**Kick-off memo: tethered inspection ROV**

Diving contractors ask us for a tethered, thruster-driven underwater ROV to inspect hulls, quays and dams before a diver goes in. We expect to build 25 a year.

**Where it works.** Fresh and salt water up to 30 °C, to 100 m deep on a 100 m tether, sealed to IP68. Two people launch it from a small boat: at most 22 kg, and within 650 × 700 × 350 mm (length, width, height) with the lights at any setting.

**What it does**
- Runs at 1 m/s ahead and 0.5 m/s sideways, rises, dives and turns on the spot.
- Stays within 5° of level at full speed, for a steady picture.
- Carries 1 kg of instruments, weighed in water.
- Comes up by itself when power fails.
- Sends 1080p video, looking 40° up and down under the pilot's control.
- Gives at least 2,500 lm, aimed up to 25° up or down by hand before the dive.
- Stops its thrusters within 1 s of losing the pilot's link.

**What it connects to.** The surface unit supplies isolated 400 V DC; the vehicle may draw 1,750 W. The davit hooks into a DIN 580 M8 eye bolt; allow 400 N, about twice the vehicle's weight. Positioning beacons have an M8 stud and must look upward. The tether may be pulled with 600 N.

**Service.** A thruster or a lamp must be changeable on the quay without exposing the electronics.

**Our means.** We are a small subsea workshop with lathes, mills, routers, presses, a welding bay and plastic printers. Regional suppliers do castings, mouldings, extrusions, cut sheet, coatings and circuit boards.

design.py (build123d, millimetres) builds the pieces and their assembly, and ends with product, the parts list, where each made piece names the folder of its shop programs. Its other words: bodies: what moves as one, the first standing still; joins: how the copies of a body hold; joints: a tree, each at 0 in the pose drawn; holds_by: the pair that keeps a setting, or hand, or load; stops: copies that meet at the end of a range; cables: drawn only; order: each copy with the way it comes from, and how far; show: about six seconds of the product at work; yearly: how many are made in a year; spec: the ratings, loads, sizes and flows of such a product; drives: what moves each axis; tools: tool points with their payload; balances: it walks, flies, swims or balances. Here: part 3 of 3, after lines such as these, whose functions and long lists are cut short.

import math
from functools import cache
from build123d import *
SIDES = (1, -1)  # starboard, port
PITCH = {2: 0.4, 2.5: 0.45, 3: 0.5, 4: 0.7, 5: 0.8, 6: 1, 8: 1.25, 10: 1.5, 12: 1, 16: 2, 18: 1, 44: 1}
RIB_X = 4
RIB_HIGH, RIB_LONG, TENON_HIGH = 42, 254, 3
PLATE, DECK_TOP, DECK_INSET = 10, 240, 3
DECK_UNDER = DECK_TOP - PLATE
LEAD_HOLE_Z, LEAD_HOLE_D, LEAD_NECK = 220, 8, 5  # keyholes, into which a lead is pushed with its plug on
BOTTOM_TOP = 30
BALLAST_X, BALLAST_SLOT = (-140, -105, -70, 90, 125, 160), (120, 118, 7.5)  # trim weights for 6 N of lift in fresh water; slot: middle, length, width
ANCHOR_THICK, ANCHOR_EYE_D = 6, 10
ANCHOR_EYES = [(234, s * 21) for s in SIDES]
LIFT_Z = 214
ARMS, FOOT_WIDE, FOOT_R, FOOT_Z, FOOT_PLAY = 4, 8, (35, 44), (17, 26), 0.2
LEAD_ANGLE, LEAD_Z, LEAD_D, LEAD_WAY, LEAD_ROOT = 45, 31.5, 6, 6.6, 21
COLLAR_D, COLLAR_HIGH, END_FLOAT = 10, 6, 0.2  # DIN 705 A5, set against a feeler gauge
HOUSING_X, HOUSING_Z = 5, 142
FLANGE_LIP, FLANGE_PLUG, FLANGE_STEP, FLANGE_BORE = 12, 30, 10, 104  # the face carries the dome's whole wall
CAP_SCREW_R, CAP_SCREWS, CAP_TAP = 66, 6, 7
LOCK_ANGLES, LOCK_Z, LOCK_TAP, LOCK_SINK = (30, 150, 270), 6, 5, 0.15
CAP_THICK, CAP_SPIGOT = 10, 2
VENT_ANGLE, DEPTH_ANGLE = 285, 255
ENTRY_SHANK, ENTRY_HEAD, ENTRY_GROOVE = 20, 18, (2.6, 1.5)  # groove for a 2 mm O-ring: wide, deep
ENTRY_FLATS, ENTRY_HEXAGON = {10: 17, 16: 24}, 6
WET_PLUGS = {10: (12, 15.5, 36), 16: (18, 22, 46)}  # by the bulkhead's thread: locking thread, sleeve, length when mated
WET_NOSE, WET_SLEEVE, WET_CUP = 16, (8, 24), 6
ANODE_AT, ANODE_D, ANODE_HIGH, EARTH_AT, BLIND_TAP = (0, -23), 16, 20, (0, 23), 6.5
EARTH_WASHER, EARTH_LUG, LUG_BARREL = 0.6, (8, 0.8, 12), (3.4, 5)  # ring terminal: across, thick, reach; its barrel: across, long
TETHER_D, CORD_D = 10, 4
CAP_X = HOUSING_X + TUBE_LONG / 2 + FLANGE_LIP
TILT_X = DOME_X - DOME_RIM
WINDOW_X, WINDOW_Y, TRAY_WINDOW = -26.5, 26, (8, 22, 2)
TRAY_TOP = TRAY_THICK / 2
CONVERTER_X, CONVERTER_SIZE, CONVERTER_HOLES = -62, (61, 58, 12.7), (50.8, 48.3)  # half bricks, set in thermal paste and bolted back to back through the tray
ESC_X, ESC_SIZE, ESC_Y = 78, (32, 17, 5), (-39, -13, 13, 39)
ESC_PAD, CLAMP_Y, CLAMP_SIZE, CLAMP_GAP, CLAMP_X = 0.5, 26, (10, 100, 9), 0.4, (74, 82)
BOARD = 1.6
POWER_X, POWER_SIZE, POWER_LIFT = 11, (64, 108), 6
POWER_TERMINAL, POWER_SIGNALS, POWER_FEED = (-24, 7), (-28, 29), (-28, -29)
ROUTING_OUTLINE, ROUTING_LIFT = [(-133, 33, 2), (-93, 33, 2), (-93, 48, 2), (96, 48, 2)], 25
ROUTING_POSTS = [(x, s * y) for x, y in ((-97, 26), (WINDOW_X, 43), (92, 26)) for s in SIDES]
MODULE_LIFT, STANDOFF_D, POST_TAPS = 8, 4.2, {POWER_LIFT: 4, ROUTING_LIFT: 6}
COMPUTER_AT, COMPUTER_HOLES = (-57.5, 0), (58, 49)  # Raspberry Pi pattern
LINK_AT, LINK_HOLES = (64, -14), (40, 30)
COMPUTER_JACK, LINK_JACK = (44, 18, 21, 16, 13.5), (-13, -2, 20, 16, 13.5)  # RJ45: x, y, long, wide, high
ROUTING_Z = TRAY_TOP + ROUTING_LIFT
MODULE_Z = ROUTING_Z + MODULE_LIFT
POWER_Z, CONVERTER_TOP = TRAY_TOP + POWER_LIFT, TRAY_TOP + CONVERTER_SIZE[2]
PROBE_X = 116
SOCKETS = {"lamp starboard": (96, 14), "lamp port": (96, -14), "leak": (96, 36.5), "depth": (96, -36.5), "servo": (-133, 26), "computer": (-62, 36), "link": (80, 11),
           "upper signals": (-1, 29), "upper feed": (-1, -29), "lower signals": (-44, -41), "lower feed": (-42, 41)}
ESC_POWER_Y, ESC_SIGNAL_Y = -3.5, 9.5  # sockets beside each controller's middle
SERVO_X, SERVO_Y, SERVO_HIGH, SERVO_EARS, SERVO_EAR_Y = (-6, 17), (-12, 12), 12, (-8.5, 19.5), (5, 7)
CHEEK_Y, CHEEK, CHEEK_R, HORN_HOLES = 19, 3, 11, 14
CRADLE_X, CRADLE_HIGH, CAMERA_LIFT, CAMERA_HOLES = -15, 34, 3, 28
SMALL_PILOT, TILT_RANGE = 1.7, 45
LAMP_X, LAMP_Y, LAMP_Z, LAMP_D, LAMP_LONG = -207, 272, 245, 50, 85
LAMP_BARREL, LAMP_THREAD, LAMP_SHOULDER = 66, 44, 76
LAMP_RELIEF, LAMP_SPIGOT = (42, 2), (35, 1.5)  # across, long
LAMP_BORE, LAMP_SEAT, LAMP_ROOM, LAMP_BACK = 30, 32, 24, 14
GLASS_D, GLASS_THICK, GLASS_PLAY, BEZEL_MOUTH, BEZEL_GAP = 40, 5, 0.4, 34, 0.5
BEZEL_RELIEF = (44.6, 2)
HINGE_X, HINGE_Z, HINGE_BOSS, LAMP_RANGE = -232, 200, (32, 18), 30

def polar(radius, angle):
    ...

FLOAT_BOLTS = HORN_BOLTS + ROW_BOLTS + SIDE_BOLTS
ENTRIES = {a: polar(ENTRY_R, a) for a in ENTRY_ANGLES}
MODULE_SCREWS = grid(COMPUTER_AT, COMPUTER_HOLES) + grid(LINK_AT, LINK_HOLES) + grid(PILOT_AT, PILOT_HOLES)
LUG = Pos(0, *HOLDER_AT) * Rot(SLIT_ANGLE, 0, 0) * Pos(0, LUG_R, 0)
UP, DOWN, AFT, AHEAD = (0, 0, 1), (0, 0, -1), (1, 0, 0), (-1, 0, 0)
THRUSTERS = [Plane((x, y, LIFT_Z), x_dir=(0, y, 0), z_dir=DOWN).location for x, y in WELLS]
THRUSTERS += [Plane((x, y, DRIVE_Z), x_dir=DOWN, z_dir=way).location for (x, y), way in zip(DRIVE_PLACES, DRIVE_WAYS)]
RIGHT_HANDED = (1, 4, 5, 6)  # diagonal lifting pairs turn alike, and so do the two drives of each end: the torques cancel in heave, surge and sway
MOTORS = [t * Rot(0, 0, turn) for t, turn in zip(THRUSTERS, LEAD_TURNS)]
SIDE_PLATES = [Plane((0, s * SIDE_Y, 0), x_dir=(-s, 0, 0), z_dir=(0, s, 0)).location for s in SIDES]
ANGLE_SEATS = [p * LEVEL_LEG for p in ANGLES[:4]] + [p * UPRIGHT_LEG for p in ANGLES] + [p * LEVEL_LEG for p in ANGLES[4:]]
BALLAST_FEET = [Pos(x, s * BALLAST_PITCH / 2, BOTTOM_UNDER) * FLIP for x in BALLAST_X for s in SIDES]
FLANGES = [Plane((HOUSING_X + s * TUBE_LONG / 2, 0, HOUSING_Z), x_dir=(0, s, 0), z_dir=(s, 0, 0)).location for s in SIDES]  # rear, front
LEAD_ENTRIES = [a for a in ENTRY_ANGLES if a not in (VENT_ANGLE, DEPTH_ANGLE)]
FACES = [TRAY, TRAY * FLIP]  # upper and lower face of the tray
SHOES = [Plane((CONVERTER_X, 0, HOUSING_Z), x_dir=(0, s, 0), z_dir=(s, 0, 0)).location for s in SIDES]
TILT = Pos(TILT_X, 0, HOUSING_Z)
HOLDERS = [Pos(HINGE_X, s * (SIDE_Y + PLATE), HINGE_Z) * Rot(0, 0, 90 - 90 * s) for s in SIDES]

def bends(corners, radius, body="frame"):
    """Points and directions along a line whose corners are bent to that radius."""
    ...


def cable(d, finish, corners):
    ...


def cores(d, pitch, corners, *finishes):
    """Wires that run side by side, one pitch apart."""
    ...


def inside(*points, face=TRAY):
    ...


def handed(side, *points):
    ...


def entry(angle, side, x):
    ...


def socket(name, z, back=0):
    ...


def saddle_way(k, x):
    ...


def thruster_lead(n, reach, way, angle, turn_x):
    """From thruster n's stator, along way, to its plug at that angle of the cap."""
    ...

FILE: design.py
def motor_tail(angle, side, face, y):
    """Three wires from a socket of the cap to the controller at y on that face of the tray."""
    end = ESC_X + ESC_SIZE[0] / 2
    last = inside(*[(x, y * side * SIDES[face], ESC_TOP - 1.5) for x in (end + 10.5, end)], face=FACES[face])
    return cable(TAIL_D, GREY, [entry(angle, side, CAP_X), entry(angle, side, ENTRY_TAIL - 10.5), *last])


def controller_lead(face, socket_y, y, z, reach):
    return inside((POWER_END - reach, socket_y, z), (POWER_END + 3.5, socket_y, z), (ESC_FRONT - 3.5, y, ESC_TOP - 2), (ESC_FRONT, y, ESC_TOP - 2), face=face)


def jumper(name, to):
    """From an upright socket of the routing board, over the edge of a module and down into it."""
    high = to[2] + 6.5
    return inside(socket(name, ROUTING_TOP), socket(name, high), (*to[:2], high), to)


def upper_ribbon(d, name, at):
    """From an upright socket of the upper power board to one under the routing board."""
    x, y, middle = POWER_X + at[0], at[1], (POWER_TOP + ROUTING_Z) / 2
    return cable(d, GREY, inside((x, y, POWER_TOP), (x, y, middle), socket(name, middle), socket(name, ROUTING_Z)))


def lower_ribbon(d, name, at):
    """The same from the lower power board, through a window of the tray."""
    x, y, low = POWER_X + at[0], -at[1], -POWER_TOP - 15
    return cable(d, GREY, inside((x, y, -POWER_TOP), (x, y, low), (WINDOW_X, y, low), (WINDOW_X, y, 10), socket(name, 10), socket(name, ROUTING_Z)))


def lamp_lead(side):
    stub = bends(handed(side, (LAMP_X - LAMP_SEAT, LAMP_Y, LAMP_Z), (LAMP_X + ENTRY_HEAD + 2, LAMP_Y, LAMP_Z)), 0, LAMP_NAMES[side])
    way = handed(side, (-130, 256, 210), (-82, 244, 210), (-62, 244, 150), (0, 250, 150), (0, 250, LEAD_HOLE_Z), saddle_way(2, 0), saddle_way(2, LOOP_X))
    return {"d": LEAD_D, "finish": BLACK, "through": stub + bends([*way, entry(75, side, LOOP_X), entry(75, side, PLUG_END)], BEND * LEAD_D)}


BLACK, RED, YELLOW, GREY, BLUE, EARTH = "black rubber", "red rubber", "#f2cf2e rubber", "grey rubber", "blue rubber", "#7fb52e rubber"
BEND = 3.3  # bend radius, in diameters
LAMP_NAMES = {1: "lamp starboard", -1: "lamp port"}
ENTRY_TAIL, TAIL_D = CAP_X + CAP_THICK - ENTRY_SHANK, 5
PLUG_END, TETHER_END = (CAP_X + CAP_THICK + WET_PLUGS[thread][2] - WET_CUP for thread in (10, 16))
ESC_TOP = TRAY_TOP + ESC_PAD + ESC_SIZE[2]
POWER_TOP, ROUTING_TOP, MODULE_TOP = POWER_Z + BOARD, ROUTING_Z + BOARD, MODULE_Z + BOARD
SOCKET_Z, SIGNAL_Z, PLUG_Z, JACK_Z = ROUTING_TOP + 2.6, POWER_TOP + 2.6, POWER_TOP + 4.2, MODULE_TOP + 7
CONVERTER_IN, CONVERTER_END, POWER_END = CONVERTER_X - 20, CONVERTER_X + CONVERTER_SIZE[0] / 2, POWER_X + POWER_SIZE[0] / 2
EARTH_X = CAP_X - CAP_SPIGOT - EARTH_WASHER - LUG_BARREL[0] / 2
CONTACT = 12  # how far a power plug's contacts reach into its socket
ESC_FRONT = ESC_X - ESC_SIZE[0] / 2
# the mouths of the two RJ45 jacks, and how far a plug stands out of them
JACKS = [(at[0] + jack[0] + way * jack[2] / 2, at[1] + jack[1], way) for at, jack, way in ((COMPUTER_AT, COMPUTER_JACK, 1), (LINK_AT, LINK_JACK, -1))]
JACK_PLUG, PATCH_X = 9, (JACKS[0][0] + JACKS[1][0]) / 2
MARKER_X, LOOP_X = (202, 211), 231  # white sleeves on the six upper leads, and where these turn back to the cap
KNOT_D, KNOT_TOP = 11, DECK_UNDER - ANCHOR_THICK - 1.5
GRIP = (317, -33, 270)  # where the cord grip is spliced to the tether
TETHER_SLACK = [(TETHER_END, 0, HOUSING_Z), (252, 0, HOUSING_Z), (258, 16, 262), GRIP]
TETHER_AFLOAT = [GRIP, (412, -100, 270), (424, -325, 270), (518, -479, 270)]
CAMERA_SOCKET = TILT_X + CRADLE_X - CHEEK - CAMERA_LIFT - 3.3

# Supply. The surface unit (400 V DC isolated from the mains, 2 kW, 6.3 A fuse, insulation monitor, stop switch) is a cabinet of its own; its switch cuts all power.
#   The tether has three 0.75 mm2 cores (plus, minus, earth), a twisted pair, an aramid braid and a foamed jacket: 77 g/m, so it floats. 100 m lose 22 V at 1,750 W.
#   400 V 4.6 A: tether socket -> one pair of 0.75 mm2 to each converter. The earth core has a lug, a serrated washer and a screw of its own in the rear cap. No board carries 400 V.
#   12 V 2 x 75 A: each converter -> 10 mm2 leads -> screw terminals of its power board -> for each of four 30 A controllers a 25 A fuse, a shunt and an XT60 plug
#     -> wet connector -> three-core lead -> stator (17 A at full thrust). Software holds all eight thrusters together to 1,550 W, by their shunts.
#   12 V 4.3 A: from both power boards, each by a 5 A fuse and a diode -> routing board; there each lamp has its own 2 A fuse, and the regulator a 3 A one.
#   5 V 3 A: regulator on the routing board -> computer, autopilot, link board, tilt servo; the camera is fed by the computer.
# Signals. Tether pair -> link board -> Ethernet -> computer. The routing board's pulse generator drives the controllers (by a ribbon to each
#   power board), the lamps' dimmers and the servo. The same ribbons bring back each thruster's current and voltage over I2C.
#   Depth sensor, leak probe and autopilot plug into the routing board. The motors are sensorless.
# Stop. A watchdog lets the pulses out only while computer and autopilot both send a heartbeat; half a second without one, and the controllers stop.
#   The computer ends its heartbeat on the pilot's stop, and when the link is lost.
cables = [
    {"d": TETHER_D, "finish": YELLOW, "through": bends(TETHER_SLACK, 40)[:-1] + bends(TETHER_AFLOAT, 190)},
    cable(16, BLACK, [TETHER_AFLOAT[-1], (548, -500, 270)]),  # the tether's sleeved joint
    # the two legs of its cord grip, and their stopper knots under the eyes
    cable(CORD_D, YELLOW, [(*ANCHOR_EYES[0], KNOT_TOP - KNOT_D / 2), (*ANCHOR_EYES[0], 248), (262, 24, 268), (296, 4, 270), GRIP]),
    cable(CORD_D, YELLOW, [(*ANCHOR_EYES[1], KNOT_TOP - KNOT_D / 2), (*ANCHOR_EYES[1], 266), (288, -40, 270), GRIP]),
    *[cable(KNOT_D, YELLOW, [(x, y, KNOT_TOP - KNOT_D), (x, y, KNOT_TOP)]) for x, y in ANCHOR_EYES],
    # thruster and lamp leads
    *[thruster_lead(n, 68, [(-27, 117, LIFT_Z - LEAD_Z), saddle_way(1, 11), saddle_way(1, LOOP_X + 9)], 15, LOOP_X + 9) for n in (1, 2)],
    *[thruster_lead(n, 125, [(226, 62, 150)], 345, 224) for n in (3, 4)],
    *[thruster_lead(n, 75, [(-130, 88, 130), saddle_way(0, -100), saddle_way(0, LOOP_X)], 45, LOOP_X) for n in (5, 6)],

    *[thruster_lead(n, 80, [(175, 90, 80), (226, 72, 80)], 315, 220) for n in (7, 8)],
    *[lamp_lead(s) for s in SIDES],
    *[cable(LEAD_D + 0.6, "white plastic", [entry(angle, s, x) for x in MARKER_X]) for angle in (15, 45, 75) for s in SIDES],
    # the tails of their sockets
    *[motor_tail(angle, s, face, ESC_Y[k]) for angle, face, k in ((15, 0, 3), (345, 1, 3), (45, 0, 2), (315, 1, 2)) for s in SIDES],
    *[cable(3, GREY, [entry(75, s, CAP_X), entry(75, s, 128), *inside(socket(LAMP_NAMES[s], SOCKET_Z, 12), socket(LAMP_NAMES[s], SOCKET_Z))]) for s in SIDES],
    # the tether socket's tails: 400 V to the converters, earth, and the twisted pair
    *[core for f in FACES for core in cores(2, (0, 2.2, 0), inside((CAP_X, 0, 3.2), (116, 0, 3.2), (104, 0, 22.5), (CONVERTER_IN, 0, 22.5), (CONVERTER_IN, 0, CONVERTER_TOP), face=f), BLACK, RED)],
    cable(2, EARTH, inside((CAP_X, 3.4, 0), (124, 3.4, 0), (124, 19.5, EARTH_AT[1]), (EARTH_X, 19.5, EARTH_AT[1]), (EARTH_X, EARTH_LUG[2], EARTH_AT[1]))),
    cable(2, GREY, inside((CAP_X, -3.4, 0), (127, -3.4, 0), (116, -6, 42), (102, -18, 41), (LINK_AT[0] + 23, -18, 41))),
    # 12 V from the converters to the ring lugs on the power boards' terminals
    *[cable(6.3, colour, inside((CONVERTER_END, s * POWER_TERMINAL[1], CONVERTER_TOP - 3.2), (POWER_X + POWER_TERMINAL[0], s * POWER_TERMINAL[1], POWER_TOP + 6), face=f))
      for f in FACES for s, colour in zip(SIDES, (RED, BLACK))],
    # each controller's supply and pulse lead, and the ribbons and feeds between the power boards and the routing board
    *[core for s, f in zip(SIDES, FACES) for y in ESC_Y for core in cores(3, (0, s * 7.2, 0), controller_lead(f, y + ESC_POWER_Y, y + ESC_POWER_Y, PLUG_Z, CONTACT), BLACK, RED)],
    *[cable(1.2, GREY, controller_lead(f, y + ESC_SIGNAL_Y, y + 5, SIGNAL_Z, 0)) for f in FACES for y in ESC_Y],
    upper_ribbon(1.2, "upper signals", POWER_SIGNALS), upper_ribbon(1.4, "upper feed", POWER_FEED),
    lower_ribbon(1.2, "lower signals", POWER_SIGNALS), lower_ribbon(1.4, "lower feed", POWER_FEED),
    # computer and link board (the autopilot sits on a header), and the slim Ethernet lead with its two plugs
    *cores(1.2, (4, 0, 0), jumper("computer", (SOCKETS["computer"][0], 24.5, MODULE_TOP + 8.5)), BLACK, GREY, GREY, GREY, RED),
    *cores(1.2, (2, 0, 0), jumper("link", (LINK_AT[0] + 19, LINK_AT[1] + 7, MODULE_TOP + 5)), RED, BLACK),
    cable(3.6, BLUE, inside((*JACKS[0][:2], JACK_Z), (PATCH_X, JACKS[0][1], JACK_Z), (PATCH_X, JACKS[1][1], JACK_Z), (*JACKS[1][:2], JACK_Z))),
    *[cable(10, BLUE, inside((x, y, JACK_Z), (x + way * JACK_PLUG, y, JACK_Z))) for x, y, way in JACKS],
    # depth sensor, leak probe and tilt servo
    cable(2, GREY, [entry(DEPTH_ANGLE, 1, ENTRY_TAIL), entry(DEPTH_ANGLE, 1, 122), *inside((112, -44, -20), (110, -48, 4), (110, -44, 19), socket("depth", SOCKET_Z, 12), socket("depth", SOCKET_Z))]),
    cable(1.5, GREY, inside((PROBE_X, 4, 1.6 - FLANGE_BORE / 2), (PROBE_X, 24, -43), (112, 44, -20), (110, 48, 4), (110, 44, 19), socket("leak", SOCKET_Z, 12), socket("leak", SOCKET_Z))),
    *cores(1.2, (0, 2, 0), inside((TILT_X + 14, 8, SERVO_HIGH / 2), (TILT_X + 14, 8, 14), socket("servo", 20, -6), socket("servo", SOCKET_Z, -6), socket("servo", SOCKET_Z)), GREY, RED, BLACK),
    # the camera's lead leaves the cradle along the tilt axis, so that it only twists
    {"d": 1.5, "finish": BLACK, "through": bends(inside((CAMERA_SOCKET, 0, 16), (CAMERA_SOCKET, 0, 23), (CAMERA_SOCKET, -28, 23), (TILT_X, -28, 0), (TILT_X, -34, 0)), 5, "camera")
     + bends(inside((TILT_X, -41, 0), (TILT_X, -50, 0), (TILT_X + 4, -30, 38), (-102, -24, MODULE_TOP + 2.5), (COMPUTER_AT[0] - 29, -16, MODULE_TOP + 2.5), (COMPUTER_AT[0] - 29, -10, MODULE_TOP + 2.5)), 5)},
]


# ---------------------------------------------------------------- order of assembly

def copies(piece, *numbers):
    return [f"{piece}-{n}" for n in numbers]


def share(piece, n, each):
    """The copies that belong to the n-th of several like units."""
    return copies(piece, *range((n - 1) * each + 1, n * each + 1))


def every(piece, count):
    return share(piece, 1, count)


def put(names, way=None, travel=40):
    step = {"put": [names] if isinstance(names, str) else names}
    return step if way is None else {**step, "from": [round(v, 6) for v in Vector(way)], "travel": travel}


def group(name, *steps):
    return {"group": name, "steps": list(steps)}


def toward(place, way=UP):
    return (place * Pos(way)).position - place.position


def propeller(n):
    alike = [k for k in range(1, 9) if (k in RIGHT_HANDED) == (n in RIGHT_HANDED)]
    return f"{'Right' if n in RIGHT_HANDED else 'Left'} propeller-{alike.index(n) + 1}"


def thruster_steps(n):
    motor, nose = MOTORS[n - 1], toward(MOTORS[n - 1])
    return [
        group(f"rotor {n}", put(f"Rotor base-{n}"), put(f"Shaft-{n}", nose, 10), put(f"Shaft clip-{n}", toward(motor, AHEAD), 8), put(f"Magnet ring-{n}", nose, 50)),
        group(f"motor {n}", put(f"Stator base-{n}"), put(f"Bearing tube-{n}", -nose, 20), put(f"Stator-{n}", -nose), put(f"Sleeve-{2 * n - 1}", nose, 10), put(f"Sleeve-{2 * n}", -nose, 10), put(f"@rotor {n}", -nose, 50),
              put(f"Collar-{n}", nose, 12), put(f"Set screw-{n}", toward(motor, AFT), 10), put(f"Nose cone-{n}", nose, 15), put(share("Nose screw", n, 2), nose),
              put(propeller(n), -nose, 30), put(share("Propeller screw", n, 2), -nose, 12)),
        group(f"thruster {n}", put(f"Nozzle-{n}"), put(share("Pad insert", n, 4), toward(THRUSTERS[n - 1], AFT), 10), put(f"@motor {n}", nose),
              *[put(screw, toward(THRUSTERS[n - 1], (*polar(1, 360 * k / ARMS), 0)), 20) for k, screw in enumerate(share("Duct screw", n, ARMS))]),
    ]


def pylon_steps(k):
    return group(f"drive {k}", put(f"Pylon-{k}"), put(share("Pylon insert", k, 2), DOWN, 12), put(f"@thruster {k + 4}", UP, 10), put(share("Drive thruster screw", k, 4), DOWN, 90))


def angle_bolts(first):
    """Four bolts and nuts of the corner angles."""
    bolts = [(n, f"Angle bolt-{n}", toward(ANGLE_SEATS[n - 1])) for n in range(first, first + 4)]
    return [step for n, bolt, way in bolts for step in (put(bolt, way, 25), put(f"Angle nut-{n}", -way, 10))]


def tray_steps(k):
    way = toward(FACES[k - 1])
    return [put(f"Converter-{k}", way), put(share("Converter washer", k, 4), way), put(every("Converter screw" if k == 1 else "Converter nut", 4), way), put(share("Thermal pad", k, 4), way),
            put(share("Speed controller", k, 4), way), put(f"Controller clamp-{k}", way), put(share("Clamp screw", k, 2), way)]


def lock_steps(k):
    return [put(screw, toward(FLANGES[k - 1], (*polar(1, a), 0)), 12) for screw, a in zip(share("Lock screw", k, 3), LOCK_ANGLES)]


def flange_steps(k):
    way = toward(FLANGES[k - 1])
    return group(f"flange {k}", put(f"End flange-{k}"), *[put(seal, -way, 20) for seal in share("Plug seal", k, 2)], put(f"Face seal-{k}", way, 10))


def lamp_steps(k):
    lug = toward(HOLDERS[k - 1] * LUG)
    return [group(f"lamp {k}", put(f"Lamp body-{k}"), put(f"Lamp entry seal-{k}", AFT, 10), put(f"Lamp penetrator-{k}", AFT, 25), put(f"LED engine-{k}", AHEAD, 50),
                  put(f"Lamp seal-{k}", AHEAD, 10), put(f"Lamp glass-{k}", AHEAD, 10), put(f"Lamp bezel-{k}", AHEAD, 25)),
            group(f"held lamp {k}", put(f"Lamp holder-{k}"), put(f"@lamp {k}", AHEAD, 50), put(f"Holder washer-{k}", lug, 10), put(f"Holder screw-{k}", lug, 30),
                  put(f"Holder nut-{k}", -lug, 12))]


def hinge_steps(k):
    out = toward(SIDE_PLATES[k - 1])
    return [put(f"Quadrant insert-{k}", out, 15), put(f"@held lamp {k}", out, 60), put([f"Hinge washer-{2 * k - 1}", f"Quadrant washer-{k}"], out, 10),
            put([f"Hinge bolt-{k}", f"Quadrant bolt-{k}"], out, 45), put(f"Hinge washer-{2 * k}", -out, 16), put(f"Hinge nut-{k}", -out, 16)]


STARBOARD, PORT = (0, 1, 0), (0, -1, 0)
order = [
    *[step for n in range(1, 9) for step in thruster_steps(n)],
    *[pylon_steps(k) for k in range(1, 5)],
    group("bottom", put("Bottom plate-1"), put(share("Corner angle", 2, 4), UP), *angle_bolts(13), put(every("Ballast", len(BALLAST_X)), UP),
          put(every("Ballast washer", len(BALLAST_FEET)), DOWN, 10), put(every("Ballast screw", len(BALLAST_FEET)), DOWN, 30),
          *[put(f"@drive {k}", UP) for k in range(1, 5)], put(every("Pylon bolt", 8), DOWN, 25)),
    *[step for k in (1, 2) for step in lamp_steps(k)],
    group("cradle", put("Camera cradle-1"), put("Camera-1", AHEAD, 10), put(every("Camera screw", 4), AHEAD, 25)),
    group("camera tilt", put("Camera stand-1"), put("Pivot insert-1", PORT, 8), put(["Tilt servo-1", "Servo horn-1"], STARBOARD, 30), put(every("Servo screw", 2), STARBOARD, 25),
          put("@cradle", AHEAD, 30), put(every("Horn screw", 2), STARBOARD, 10), put("Pivot bush-1", PORT, 8), put("Pivot screw-1", PORT, 12)),
    group("support", put("Tray support-1"), put(every("Support insert", 2), UP, 8)),
    group("routing board", put("Routing board-1"), put(every("Standoff", len(MODULE_SCREWS)), DOWN, 12)),
    *[flange_steps(k) for k in (1, 2)],
    *[group(f"shoe {k}", put(f"Heat shoe-{k}"), put(f"Shoe pad-{k}", toward(SHOES[k - 1], AFT), 10)) for k in (1, 2)],
    group("tray", put("Tray-1"), put("Thermal strip-1", STARBOARD, 10), put("Thermal strip-2", PORT, 10), put("@shoe 1", DOWN, 10), put("@shoe 2", DOWN, 10), put(every("Shoe screw", 4), UP, 15)),
    # the tails of sockets and sensor end in crimped contacts, which pass hole and nut one by one and are then clicked into their plug housings
    group("cap", put("Rear cap-1"), put([*every("Penetrator seal", len(ENTRIES)), "Tether seal-1"], AFT, 10),
          put([*every("Bulkhead socket", len(LEAD_ENTRIES)), "Vent plug-1", "Depth sensor-1", "Tether socket-1"], AFT, 30),
          put([*every("Penetrator nut", len(ENTRIES)), "Tether nut-1"], AHEAD, 15), put("Earth lock washer-1", AHEAD, 10), put("Earth lug-1", AHEAD, 10), put("Earth screw-1", AHEAD, 12),
          put("Anode-1", AFT, 25), put("Anode screw-1", AFT, 30)),
    # the tray hangs on the rear flange, so that the cap comes off by its six screws alone
    group("housing", put("@flange 1"), put("Leak probe-1", AHEAD, 25), put("@tray", AHEAD, 50), put(every("Tray screw", 2), AHEAD, 12), *tray_steps(1), *tray_steps(2),
          put(share("Short post", 1, 4), UP, 10), put(share("Short post", 2, 4), DOWN, 10), put(every("Long post", len(ROUTING_POSTS)), UP, 10),
          *[step for k, way in ((1, UP), (2, DOWN)) for step in (put(f"Power board-{k}", way), put(share("Power board screw", k, 4), way))],
          put("@support", AHEAD, 30), put("@camera tilt", UP, 60), put(every("Stand screw", 2), UP),
          put("@routing board", UP, 50), put(every("Routing board screw", len(ROUTING_POSTS)), UP),
          put(["Computer-1", "Link board-1", "Autopilot-1"], UP), put(every("Module screw", len(MODULE_SCREWS)), UP),
          put("@cap", AFT, 20), put(share("Cap screw", 1, CAP_SCREWS), AFT, 20), put("Housing tube-1", AHEAD, 330), *lock_steps(1), put("@flange 2", AHEAD, 100), *lock_steps(2),
          put("Dome-1", AHEAD, 60), put("Dome ring-1", AHEAD, 70), put(share("Cap screw", 2, CAP_SCREWS), AHEAD, 20)),
    *[group(f"saddle {k}", put(f"Saddle-{k}"), put(share("Saddle insert", k, 2) + (["Clocking pin-1"] if k == 1 else []), UP, 25), put(share("Saddle insert", k + 2, 2), DOWN, 15)) for k in (1, 2)],
    *[group(f"strap {k}", put(f"Strap-{k}"), put(f"Foot insert-{k}", DOWN, 15)) for k in (1, 2)],
    put("Deck-1"), put(every("Deck insert", len(FLOAT_BOLTS)) + every("Plate insert", 2), UP, 12),
    put(["Cross rib-1", "Beacon socket-1"], UP), put(every("Rib dowel", 2), UP, 15), put("Lifting bar-1", DOWN), put(every("Rib screw", 3) + every("Socket screw", 2), DOWN, 35),
    put("@saddle 1", DOWN), put("@saddle 2", DOWN), put(["Tether anchor-1", *share("Corner angle", 1, 4)], DOWN), put(every("Saddle screw", 4) + every("Anchor bolt", 4), UP, 30), put(every("Anchor nut", 4), DOWN, 15),
    put(every("Eye bush", 2), DOWN, 12),
    *angle_bolts(1), put(every("Side plate", 2), DOWN, 50), *angle_bolts(5),
    *[step for n in range(1, 5) for step in (put(f"@thruster {n}", DOWN, 260), put(share("Lift thruster screw", n, 4), toward(THRUSTERS[n - 1], AFT), 20))],
    put("@housing", DOWN, 230), put("@strap 1", DOWN, 150), put("@strap 2", DOWN, 150), put(every("Strap washer", 4), DOWN, 10), put(every("Strap bolt", 4), DOWN, 60),
    *hinge_steps(1), *hinge_steps(2), put("@bottom", DOWN, 220), *angle_bolts(9), put(every("Foot screw", 2), DOWN, 25),
    # thrusters and lamps come with a plug on their lead, and are plugged in last
    put([*every("Lead plug", len(LEAD_ENTRIES)), "Tether plug-1"], AFT, 15),
    put("Float-1", UP, 70), put(every("Short spacer", 10) + every("Long spacer", 4), UP, 60), put(every("Float washer", len(FLOAT_BOLTS)), UP, 30),
    put(every("Float bolt", 10) + every("Long float bolt", 2), UP, 70), put(["Long plate-1", "Short plate-1"], UP, 15),
    put(every("Long plate screw", 4) + every("Short plate screw", 2), UP, 65),
]


# ---------------------------------------------------------------- product

def made(name, material, finish, **more):
    return {name: {"folder": name.lower().replace(" ", "_"), "material": material, "finish": finish, **more}}


def standard(**sizes):
    return {name.replace("_", " "): {"bought": size, "finish": "stainless steel"} for name, size in sizes.items()}


def bought(name, what, material, finish, grams, *threads):
    return {name: {"bought": what, "material": material, "finish": finish, "grams": grams, **({"threads": list(threads)} if threads else {})}}


def thread(male, d, start, end):
    return {"male": male, "d": d, "pitch": PITCH[d], "from": list(start), "to": list(end)}


def lock_thread(male, bulkhead):
    return thread(male, WET_PLUGS[bulkhead][0], (0, 0, WET_NOSE), (0, 0, ENTRY_HEXAGON + 0.5 if male else WET_SLEEVE[0]))


ALUMINIUM, STAINLESS, ACETAL = "aluminium 6061-T6", "stainless steel 316", "acetal (POM)"
BLACK_PLASTIC, BLACK_ANODISED, GREY_ANODISED = "#1d1e21 plastic", "#26262e anodised aluminium", "#5e5c6c anodised aluminium"
LAMP_ANODISED = "#34324a anodised aluminium"
ENTRY_THREAD = thread(True, 10, (0, 0, 0), (0, 0, -ENTRY_SHANK))
MOTOR = "frameless brushless outrunner motor 35 x 20, 12 V 200 W, potted stator with nine teeth, epoxy-coated ring with twelve magnets"
SERVO = "micro servo 5 V 0.3 Nm with metal gears and potentiometer"
THRUST, THRUSTER_TORQUE, THRUSTER_RPM = 36, 0.5, 3000
THRUSTER_NAMES = [f"{job} {end} {side}" for job in ("lift", "drive") for end in ("bow", "stern") for side in ("starboard", "port")]
LAMP_PIECES = ("Lamp body", "LED engine", "Lamp seal", "Lamp glass", "Lamp bezel", "Lamp penetrator", "Lamp entry seal", "Lamp holder", "Holder washer", "Holder screw", "Holder nut")


def spin(lift, drive):
    """Turns of the propellers, as thrust toward each thruster's nose: four values for the lifting ones, four for the driving ones."""
    return {name: 360 * turns * (1 if n in RIGHT_HANDED else -1) for n, (name, turns) in enumerate(zip(THRUSTER_NAMES, (*lift, *drive)), 1)}


product = {
    "name": "Tethered inspection ROV with eight thrusters",
    "yearly": 25,
    "pieces": {
        **made("Float", "foam", "#ffc800 paint"),  # rigid closed-cell PVC foam of 150 kg/m3 for 100 m of depth, under epoxy paint
        **made("Long plate", ALUMINIUM, GREY_ANODISED), **made("Short plate", ALUMINIUM, GREY_ANODISED),
        **made("Cross rib", ALUMINIUM, BLACK_ANODISED), **made("Short spacer", ACETAL, BLACK_PLASTIC), **made("Long spacer", ACETAL, BLACK_PLASTIC),
        **made("Beacon socket", ALUMINIUM, BLACK_ANODISED), **made("Lifting bar", ALUMINIUM, BLACK_ANODISED),
        **made("Tether anchor", ALUMINIUM, BLACK_ANODISED), **made("Corner angle", STAINLESS, "stainless steel"),
        **made("Deck", "HDPE", BLACK_PLASTIC), **made("Side plate", "HDPE", BLACK_PLASTIC), **made("Bottom plate", "HDPE", BLACK_PLASTIC),
        **made("Saddle", "HDPE", BLACK_PLASTIC), **made("Strap", "HDPE", BLACK_PLASTIC), **made("Ballast", STAINLESS, "stainless steel"),
        **made("Pylon", "PA12", BLACK_PLASTIC), **made("Nozzle", "PA12", BLACK_PLASTIC), **made("Stator base", "PA12", BLACK_PLASTIC), **made("Nose cone", "PA12", BLACK_PLASTIC),
        **made("Right propeller", "PA12", "#34353b plastic"), **made("Left propeller", "PA12", "#34353b plastic"),
        **made("Shaft", STAINLESS, "stainless steel"), **made("Bearing tube", STAINLESS, "stainless steel"), **made("Rotor base", ALUMINIUM, BLACK_ANODISED),
        **made("Housing tube", ALUMINIUM, BLACK_ANODISED), **made("End flange", ALUMINIUM, BLACK_ANODISED),
        **made("Rear cap", ALUMINIUM, BLACK_ANODISED), **made("Dome ring", ALUMINIUM, BLACK_ANODISED),
        **made("Tray", "aluminium 5052-H32", "aluminium"), **made("Heat shoe", ALUMINIUM, "aluminium"),
        **made("Tray support", "PA12", BLACK_PLASTIC), **made("Controller clamp", "PA12", BLACK_PLASTIC),
        **made("Power board", "FR4", "green plastic"), **made("Routing board", "FR4", "blue plastic"),
        **made("Camera stand", "PA12", BLACK_PLASTIC), **made("Camera cradle", "PA12", BLACK_PLASTIC),
        **made("Lamp body", ALUMINIUM, LAMP_ANODISED, threads=[thread(True, LAMP_THREAD, (0, 0, LAMP_SHOULDER), (0, 0, LAMP_BARREL + LAMP_RELIEF[1]))]),
        **made("Lamp bezel", ALUMINIUM, LAMP_ANODISED, threads=[thread(False, LAMP_THREAD, (0, 0, LAMP_BARREL + BEZEL_GAP), (0, 0, LAMP_SHOULDER + BEZEL_GAP - BEZEL_RELIEF[1]))]),
        **made("Lamp holder", "PA12", BLACK_PLASTIC),
        # Screws, nuts, washers and clips are A4 stainless, and machine screws without a lock nut have a nylon locking patch.
        # Those in wet aluminium are set in anti-seize paste, and the anode guards the housing round them.
        **standard(Rib_screw="ISO10642 M5x30", Long_plate_screw="ISO10642 M4x16", Short_plate_screw="ISO10642 M4x50", Socket_screw="ISO10642 M4x20",
                   Deck_insert="INSERT M5x8", Plate_insert="INSERT M4x8", Float_washer="ISO7089 M5", Float_bolt="ISO4762 M5x30", Long_float_bolt="ISO4762 M5x45",
                   Angle_bolt="ISO10642 M5x20", Angle_nut="ISO10511 M5", Ballast_washer="ISO7089 M6", Ballast_screw="ISO7380 M6x25",
                   Anchor_bolt="ISO10642 M5x25", Anchor_nut="ISO10511 M5", Shaft_clip="DIN6799 3.2", Saddle_insert="INSERT M5x10", Foot_insert="INSERT M5x10", Foot_screw="ISO10642 M5x20",
                   Anode_screw="ISO4762 M4x25", Earth_screw="ISO4762 M4x6", Shoe_screw="ISO4762 M4x12",
                   Saddle_screw="ISO10642 M5x20", Strap_washer="ISO7089 M5", Strap_bolt="ISO4762 M5x50", Pylon_insert="INSERT M5x8", Pylon_bolt="ISO10642 M5x20",
                   Pad_insert="INSERT M3x5", Lift_thruster_screw="ISO10642 M3x16", Drive_thruster_screw="ISO4762 M3x12", Duct_screw="TAPPING 2.9x9.5", Nose_screw="TAPPING 2.9x13",
                   Set_screw="ISO4026 M3x4", Propeller_screw="ISO7380 M3x6", Lock_screw="ISO10642 M3x8", Cap_screw="ISO4762 M3x16", Penetrator_nut="ISO4035 M10", Tether_nut="ISO4035 M16",
                   Tray_screw="ISO4762 M4x10", Converter_washer="ISO7089 M3", Converter_screw="ISO4762 M3x35", Converter_nut="ISO10511 M3", Clamp_screw="ISO4762 M3x12",
                   Power_board_screw="ISO7380 M3x5", Routing_board_screw="ISO7380 M3x6", Support_insert="INSERT M3x5", Pivot_insert="INSERT M3x5",
                   Standoff="STANDOFF M2.5x8", Module_screw="ISO4762 M2.5x6", Stand_screw="ISO4762 M3x12", Servo_screw="TAPPING 2.2x6.5", Horn_screw="ISO4762 M2x6",
                   Pivot_screw="ISO7380 M3x8", Camera_screw="TAPPING 2.2x6.5", Holder_washer="ISO7089 M4", Holder_screw="ISO4762 M4x25", Holder_nut="ISO10511 M4",
                   Hinge_washer="ISO7089 M6", Hinge_bolt="ISO4762 M6x40", Hinge_nut="ISO10511 M6", Quadrant_insert="INSERT M6x10", Quadrant_washer="ISO7089 M6", Quadrant_bolt="ISO4762 M6x20"),
        **{name: {"bought": f"ORING {size}", "material": "rubber NBR"} for name, size in
           {"Plug seal": "125x3", "Face seal": "116x2", "Penetrator seal": "10x2", "Tether seal": "16x2", "Lamp seal": "35x2", "Lamp entry seal": "10x2"}.items()},
        **bought("Rib dowel", "grooved pin ISO 8740 4 x 12", STAINLESS, "stainless steel", 1.2),
        **bought("Clocking pin", "grooved pin ISO 8740 3 x 20", STAINLESS, "stainless steel", 1.1),
        **bought("Anode", "zinc button anode 16 x 20 for an M4 screw", "zinc", "zinc", 26),
        **bought("Earth lock washer", "serrated lock washer DIN 6798 A M4", STAINLESS, "stainless steel", 0.1),
        **bought("Earth lug", "crimp ring terminal M4 for 0.75 mm2, tinned", "copper", "nickel", 0.6),
        **bought("Pivot bush", "spacer bush 3.2 x 5 x 4", "brass C360", "nickel", 0.4),
        **bought("Stator", MOTOR, "electrical steel M270-35A", "#3a4a3a plastic", 48),
        **bought("Magnet ring", MOTOR, "stainless steel 430", "dark grey paint", 38),
        **bought("Sleeve", "flanged polymer plain bearing 5 x 7 x 5 for use under water", ACETAL, "white plastic", 0.3),
        **bought("Collar", "shaft collar DIN 705 A5", STAINLESS, "stainless steel", 2.7, thread(False, 3, (COLLAR_D / 2, 0, 0), (2.5, 0, 0))),
        **bought("Dome", "acrylic dome port 116 x 5 with 124 rim, 300 m", "acrylic", "clear", 133),
        **bought("Bulkhead socket", "underwater bulkhead connector M10, three poles 20 A, keyed, 300 m, with tails", ALUMINIUM, "red anodised aluminium", 10, ENTRY_THREAD, lock_thread(True, 10)),
        **bought("Lead plug", "underwater cable plug, three poles 20 A, keyed, 300 m, for 6 mm cable", ACETAL, "black plastic", 7, lock_thread(False, 10)),
        **bought("Lamp penetrator", "potted cable penetrator M10 for 6 mm cable", ALUMINIUM, BLACK_ANODISED, 9, ENTRY_THREAD),
        **bought("Tether socket", "underwater bulkhead connector M16, five poles 600 V 10 A, keyed, 300 m, with tails", ALUMINIUM, BLACK_ANODISED, 30,
                 thread(True, 16, (0, 0, 0), (0, 0, -ENTRY_SHANK - 2)), lock_thread(True, 16)),
        **bought("Tether plug", "underwater cable plug, five poles 600 V 10 A, keyed, 300 m, for 10 mm cable", ACETAL, "black plastic", 18, lock_thread(False, 16)),
        **bought("Vent plug", "enclosure vent with plug M10", ALUMINIUM, BLACK_ANODISED, 11, ENTRY_THREAD),
        **bought("Depth sensor", "pressure and temperature sensor 30 bar I2C 3.3 V, M10", ALUMINIUM, "red anodised aluminium", 9, ENTRY_THREAD),
        **bought("Eye bush", "nylon cable bush for a 10 mm hole", "PA6", "black plastic", 0.5),
        **bought("Leak probe", "leak sensor probe, self-adhesive", "PA6", "white plastic", 1),
        **bought("Converter", "isolated DC-DC bus converter half brick 400 V to 12 V 75 A, 96 % efficient, with leads, input fuse and thermal cut-out", ALUMINIUM, "black plastic", 115),
        **bought("Speed controller", "brushless speed controller 12 V 30 A, reversible, with motor socket", "FR4", "blue plastic", 12),
        **bought("Thermal pad", "thermal tape 32 x 17 x 0.5, adhesive on both sides", "rubber", "pink rubber", 0.8),
        **bought("Shoe pad", "thermal gap pad 58 x 49 x 1.5, 5 W/mK, adhesive on one side and slip film on the other", "silicone", "pink rubber", 13),
        **bought("Thermal strip", "thermal gap pad 176 x 7 x 3, 5 W/mK, adhesive on one side and slip film on the other", "silicone", "pink rubber", 11),
        **{name: spec for length, piece in ((POWER_LIFT, "Short post"), (ROUTING_LIFT, "Long post")) for name, spec in
           bought(piece, f"hexagon standoff M3 x {length}, male and female", "brass C360", "nickel", round(0.2 * length + 0.2, 1),
                  thread(True, 3, (0, 0, 0), (0, 0, -5)), thread(False, 3, (0, 0, length), (0, 0, length - POST_TAPS[length]))).items()},
        **bought("Computer", "single-board computer 85 x 56, 5 V 6 W, with heat sink 40 x 30 x 10", "FR4", "green plastic", 66),
        **bought("Link board", "Ethernet to twisted pair bridge module 5 V 2 W", "FR4", "blue plastic", 22),
        **bought("Autopilot", "autopilot board 36 x 36 with inertial unit and compass, 5 V 1 W", "FR4", "black plastic", 11),
        **bought("Camera", "low-light camera module 1080p 32 x 32 with M12 lens, 5 V 1 W", "FR4", "black plastic", 16),
        **bought("Tilt servo", SERVO, "PA6", "#20242c plastic", 12),
        **bought("Servo horn", SERVO, ALUMINIUM, "aluminium", 2, *[thread(False, 2, (0, CHEEK_Y, s * HORN_HOLES / 2), (0, CHEEK_Y - 3, s * HORN_HOLES / 2)) for s in SIDES]),
        **bought("LED engine", "LED lamp module 12 V 15 W 1500 lm with dimmable wide-range driver and reflector", ALUMINIUM, "chrome", 45),
        **bought("Lamp glass", "toughened borosilicate sight glass 40 x 5", "glass", "clear", 14),
    },
    "bodies": {
        "frame": ["Deck-1"],
        **{name: [f"Shaft-{n}", f"Rotor base-{n}", f"Shaft clip-{n}", f"Magnet ring-{n}", f"Collar-{n}", f"Set screw-{n}", propeller(n), *share("Propeller screw", n, 2)]
           for n, name in enumerate(THRUSTER_NAMES, 1)},
        "camera": ["Camera cradle-1", "Camera-1", "Servo horn-1", *every("Camera screw", 4), *every("Horn screw", 2)],
        **{LAMP_NAMES[s]: [f"{piece}-{k}" for piece in LAMP_PIECES] for k, s in enumerate(SIDES, 1)},
    },
    "joins": [
        # the inserts are knurled, and are melted into their holes rather than pressed cold
        *[[copy, "Deck-1", "press"] for copy in every("Deck insert", len(FLOAT_BOLTS)) + every("Plate insert", 2)],
        *[[copy, f"Pylon-{k}", "press"] for k in range(1, 5) for copy in share("Pylon insert", k, 2)],
        *[[copy, f"Nozzle-{n}", "press"] for n in range(1, 9) for copy in share("Pad insert", n, 4)],
        *[[copy, "Tray support-1", "press"] for copy in every("Support insert", 2)], ["Pivot insert-1", "Camera stand-1", "press"],
        *[[copy, f"Saddle-{k}", "press"] for k in (1, 2) for copy in share("Saddle insert", k, 2) + share("Saddle insert", k + 2, 2)],
        *[join for k in (1, 2) for join in ([f"Foot insert-{k}", f"Strap-{k}", "press"], [f"Quadrant insert-{k}", f"Side plate-{k}", "press"])],
        # these are pressed cold, bonded or clamped
        *[[copy, "Cross rib-1", "press"] for copy in every("Rib dowel", 2)], ["Clocking pin-1", "Saddle-1", "press"],
        *[[copy, f"Bearing tube-{n}", "press"] for n in range(1, 9) for copy in share("Sleeve", n, 2)],
        *[join for n in range(1, 9) for join in ([f"Bearing tube-{n}", f"Stator base-{n}", "glue"], [f"Stator-{n}", f"Bearing tube-{n}", "glue"],
                                                  [f"Magnet ring-{n}", f"Rotor base-{n}", "glue"], [f"Shaft-{n}", f"Rotor base-{n}", "press"])],
        *[[f"Eye bush-{k}", "Tether anchor-1", "press"] for k in (1, 2)],  # a push fit, which the cord's knots keep in
        *[join for k in (1, 2) for join in ([f"Thermal strip-{k}", "Tray-1", "glue"], [f"LED engine-{k}", f"Lamp body-{k}", "glue"], [f"Lamp holder-{k}", f"Lamp body-{k}", "clamp"])],
        *[[copy, "Routing board-1", "press"] for copy in every("Standoff", len(MODULE_SCREWS))],  # of the knurled, broaching kind for circuit boards
        *[[f"Thermal pad-{n}", other, "glue"] for n in range(1, 9) for other in ("Tray-1", f"Speed controller-{n}")],
        ["Leak probe-1", "End flange-1", "glue"], *[[f"Shoe pad-{k}", f"Heat shoe-{k}", "glue"] for k in (1, 2)],
    ],
    "joints": [
        *[{"name": name, "type": "hinge", "on": "frame", "moves": name, "at": list(place.position), "axis": list(toward(place))} for name, place in zip(THRUSTER_NAMES, THRUSTERS)],
        {"name": "camera tilt", "type": "hinge", "on": "frame", "moves": "camera", "at": list(TILT.position), "axis": STARBOARD, "range": [-TILT_RANGE, TILT_RANGE]},
        *[{"name": LAMP_NAMES[s], "type": "hinge", "on": "frame", "moves": LAMP_NAMES[s], "at": list(HOLDERS[k - 1].position), "axis": STARBOARD, "range": [-LAMP_RANGE, LAMP_RANGE],
           "holds_by": [f"Lamp holder-{k}", f"Side plate-{k}"]} for k, s in enumerate(SIDES, 1)],
    ],
    "stops": [{"joint": LAMP_NAMES[s], "at": end * LAMP_RANGE, "between": [f"Lamp holder-{k}", f"Quadrant bolt-{k}"]} for k, s in enumerate(SIDES, 1) for end in (-1, 1)],
    "drives": [  # the thrusters' torque and speed are the motor's own; the servo's speed is the limit that software sets
        *[{"joint": name, "by": [f"Stator-{n}", f"Magnet ring-{n}"], "rated": 0.4, "peak": THRUSTER_TORQUE, "speed": 6 * THRUSTER_RPM} for n, name in enumerate(THRUSTER_NAMES, 1)],
        {"joint": "camera tilt", "by": ["Tilt servo-1", "Servo horn-1"], "rated": 0.1, "peak": 0.3, "speed": 60},
    ],
    "tools": [{"on": "Bottom plate-1", "at": [0, 0, BOTTOM_TOP], "payload_kg": 1}],  # weight in water, taken on in place of ballast
    "balances": True,  # it swims
    "cables": cables,
    "order": order,
    "show": [
        {"move": spin((4, 4, 4, 4), (0, 0, 0, 0)), "seconds": 1.5, "steady": True},  # dive
        {"light": True, "seconds": 0.3},
        {"move": {**spin((5, 5, 5, 5), (-4, -4, 4, 4)), "camera tilt": -TILT_RANGE}, "seconds": 1.6, "steady": True},  # run ahead and look down
        {"move": {**spin((6, 6, 6, 6), (-7, -1, 7, 1)), "camera tilt": TILT_RANGE}, "seconds": 1.6, "steady": True},  # turn and look up the hull
        {"move": {**spin((2, 2, 2, 2), (-7, -1, 7, 1)), "camera tilt": 0}, "seconds": 1.3, "steady": True},  # surface
    ],
    "spec": {
        "grams": 19000,
        "volts": 400, "watts": 1750, "ip": 68,  # to 100 m of water
        "loads": [{"on": "Tether anchor-1", "newtons": 600, "way": AFT, "at": [ANCHOR_EYES[0][0], 0, DECK_UNDER - ANCHOR_THICK / 2]},
                  {"on": "Cross rib-1", "newtons": 400, "way": UP, "at": [RIB_X, 0, DECK_TOP + RIB_HIGH + TENON_HIGH]},  # twice its weight, as it leaves the water
                  *[{"on": f"Nozzle-{n}", "newtons": THRUST, "way": list(toward(THRUSTERS[n - 1]))} for n in (1, 5)]],
    },
}
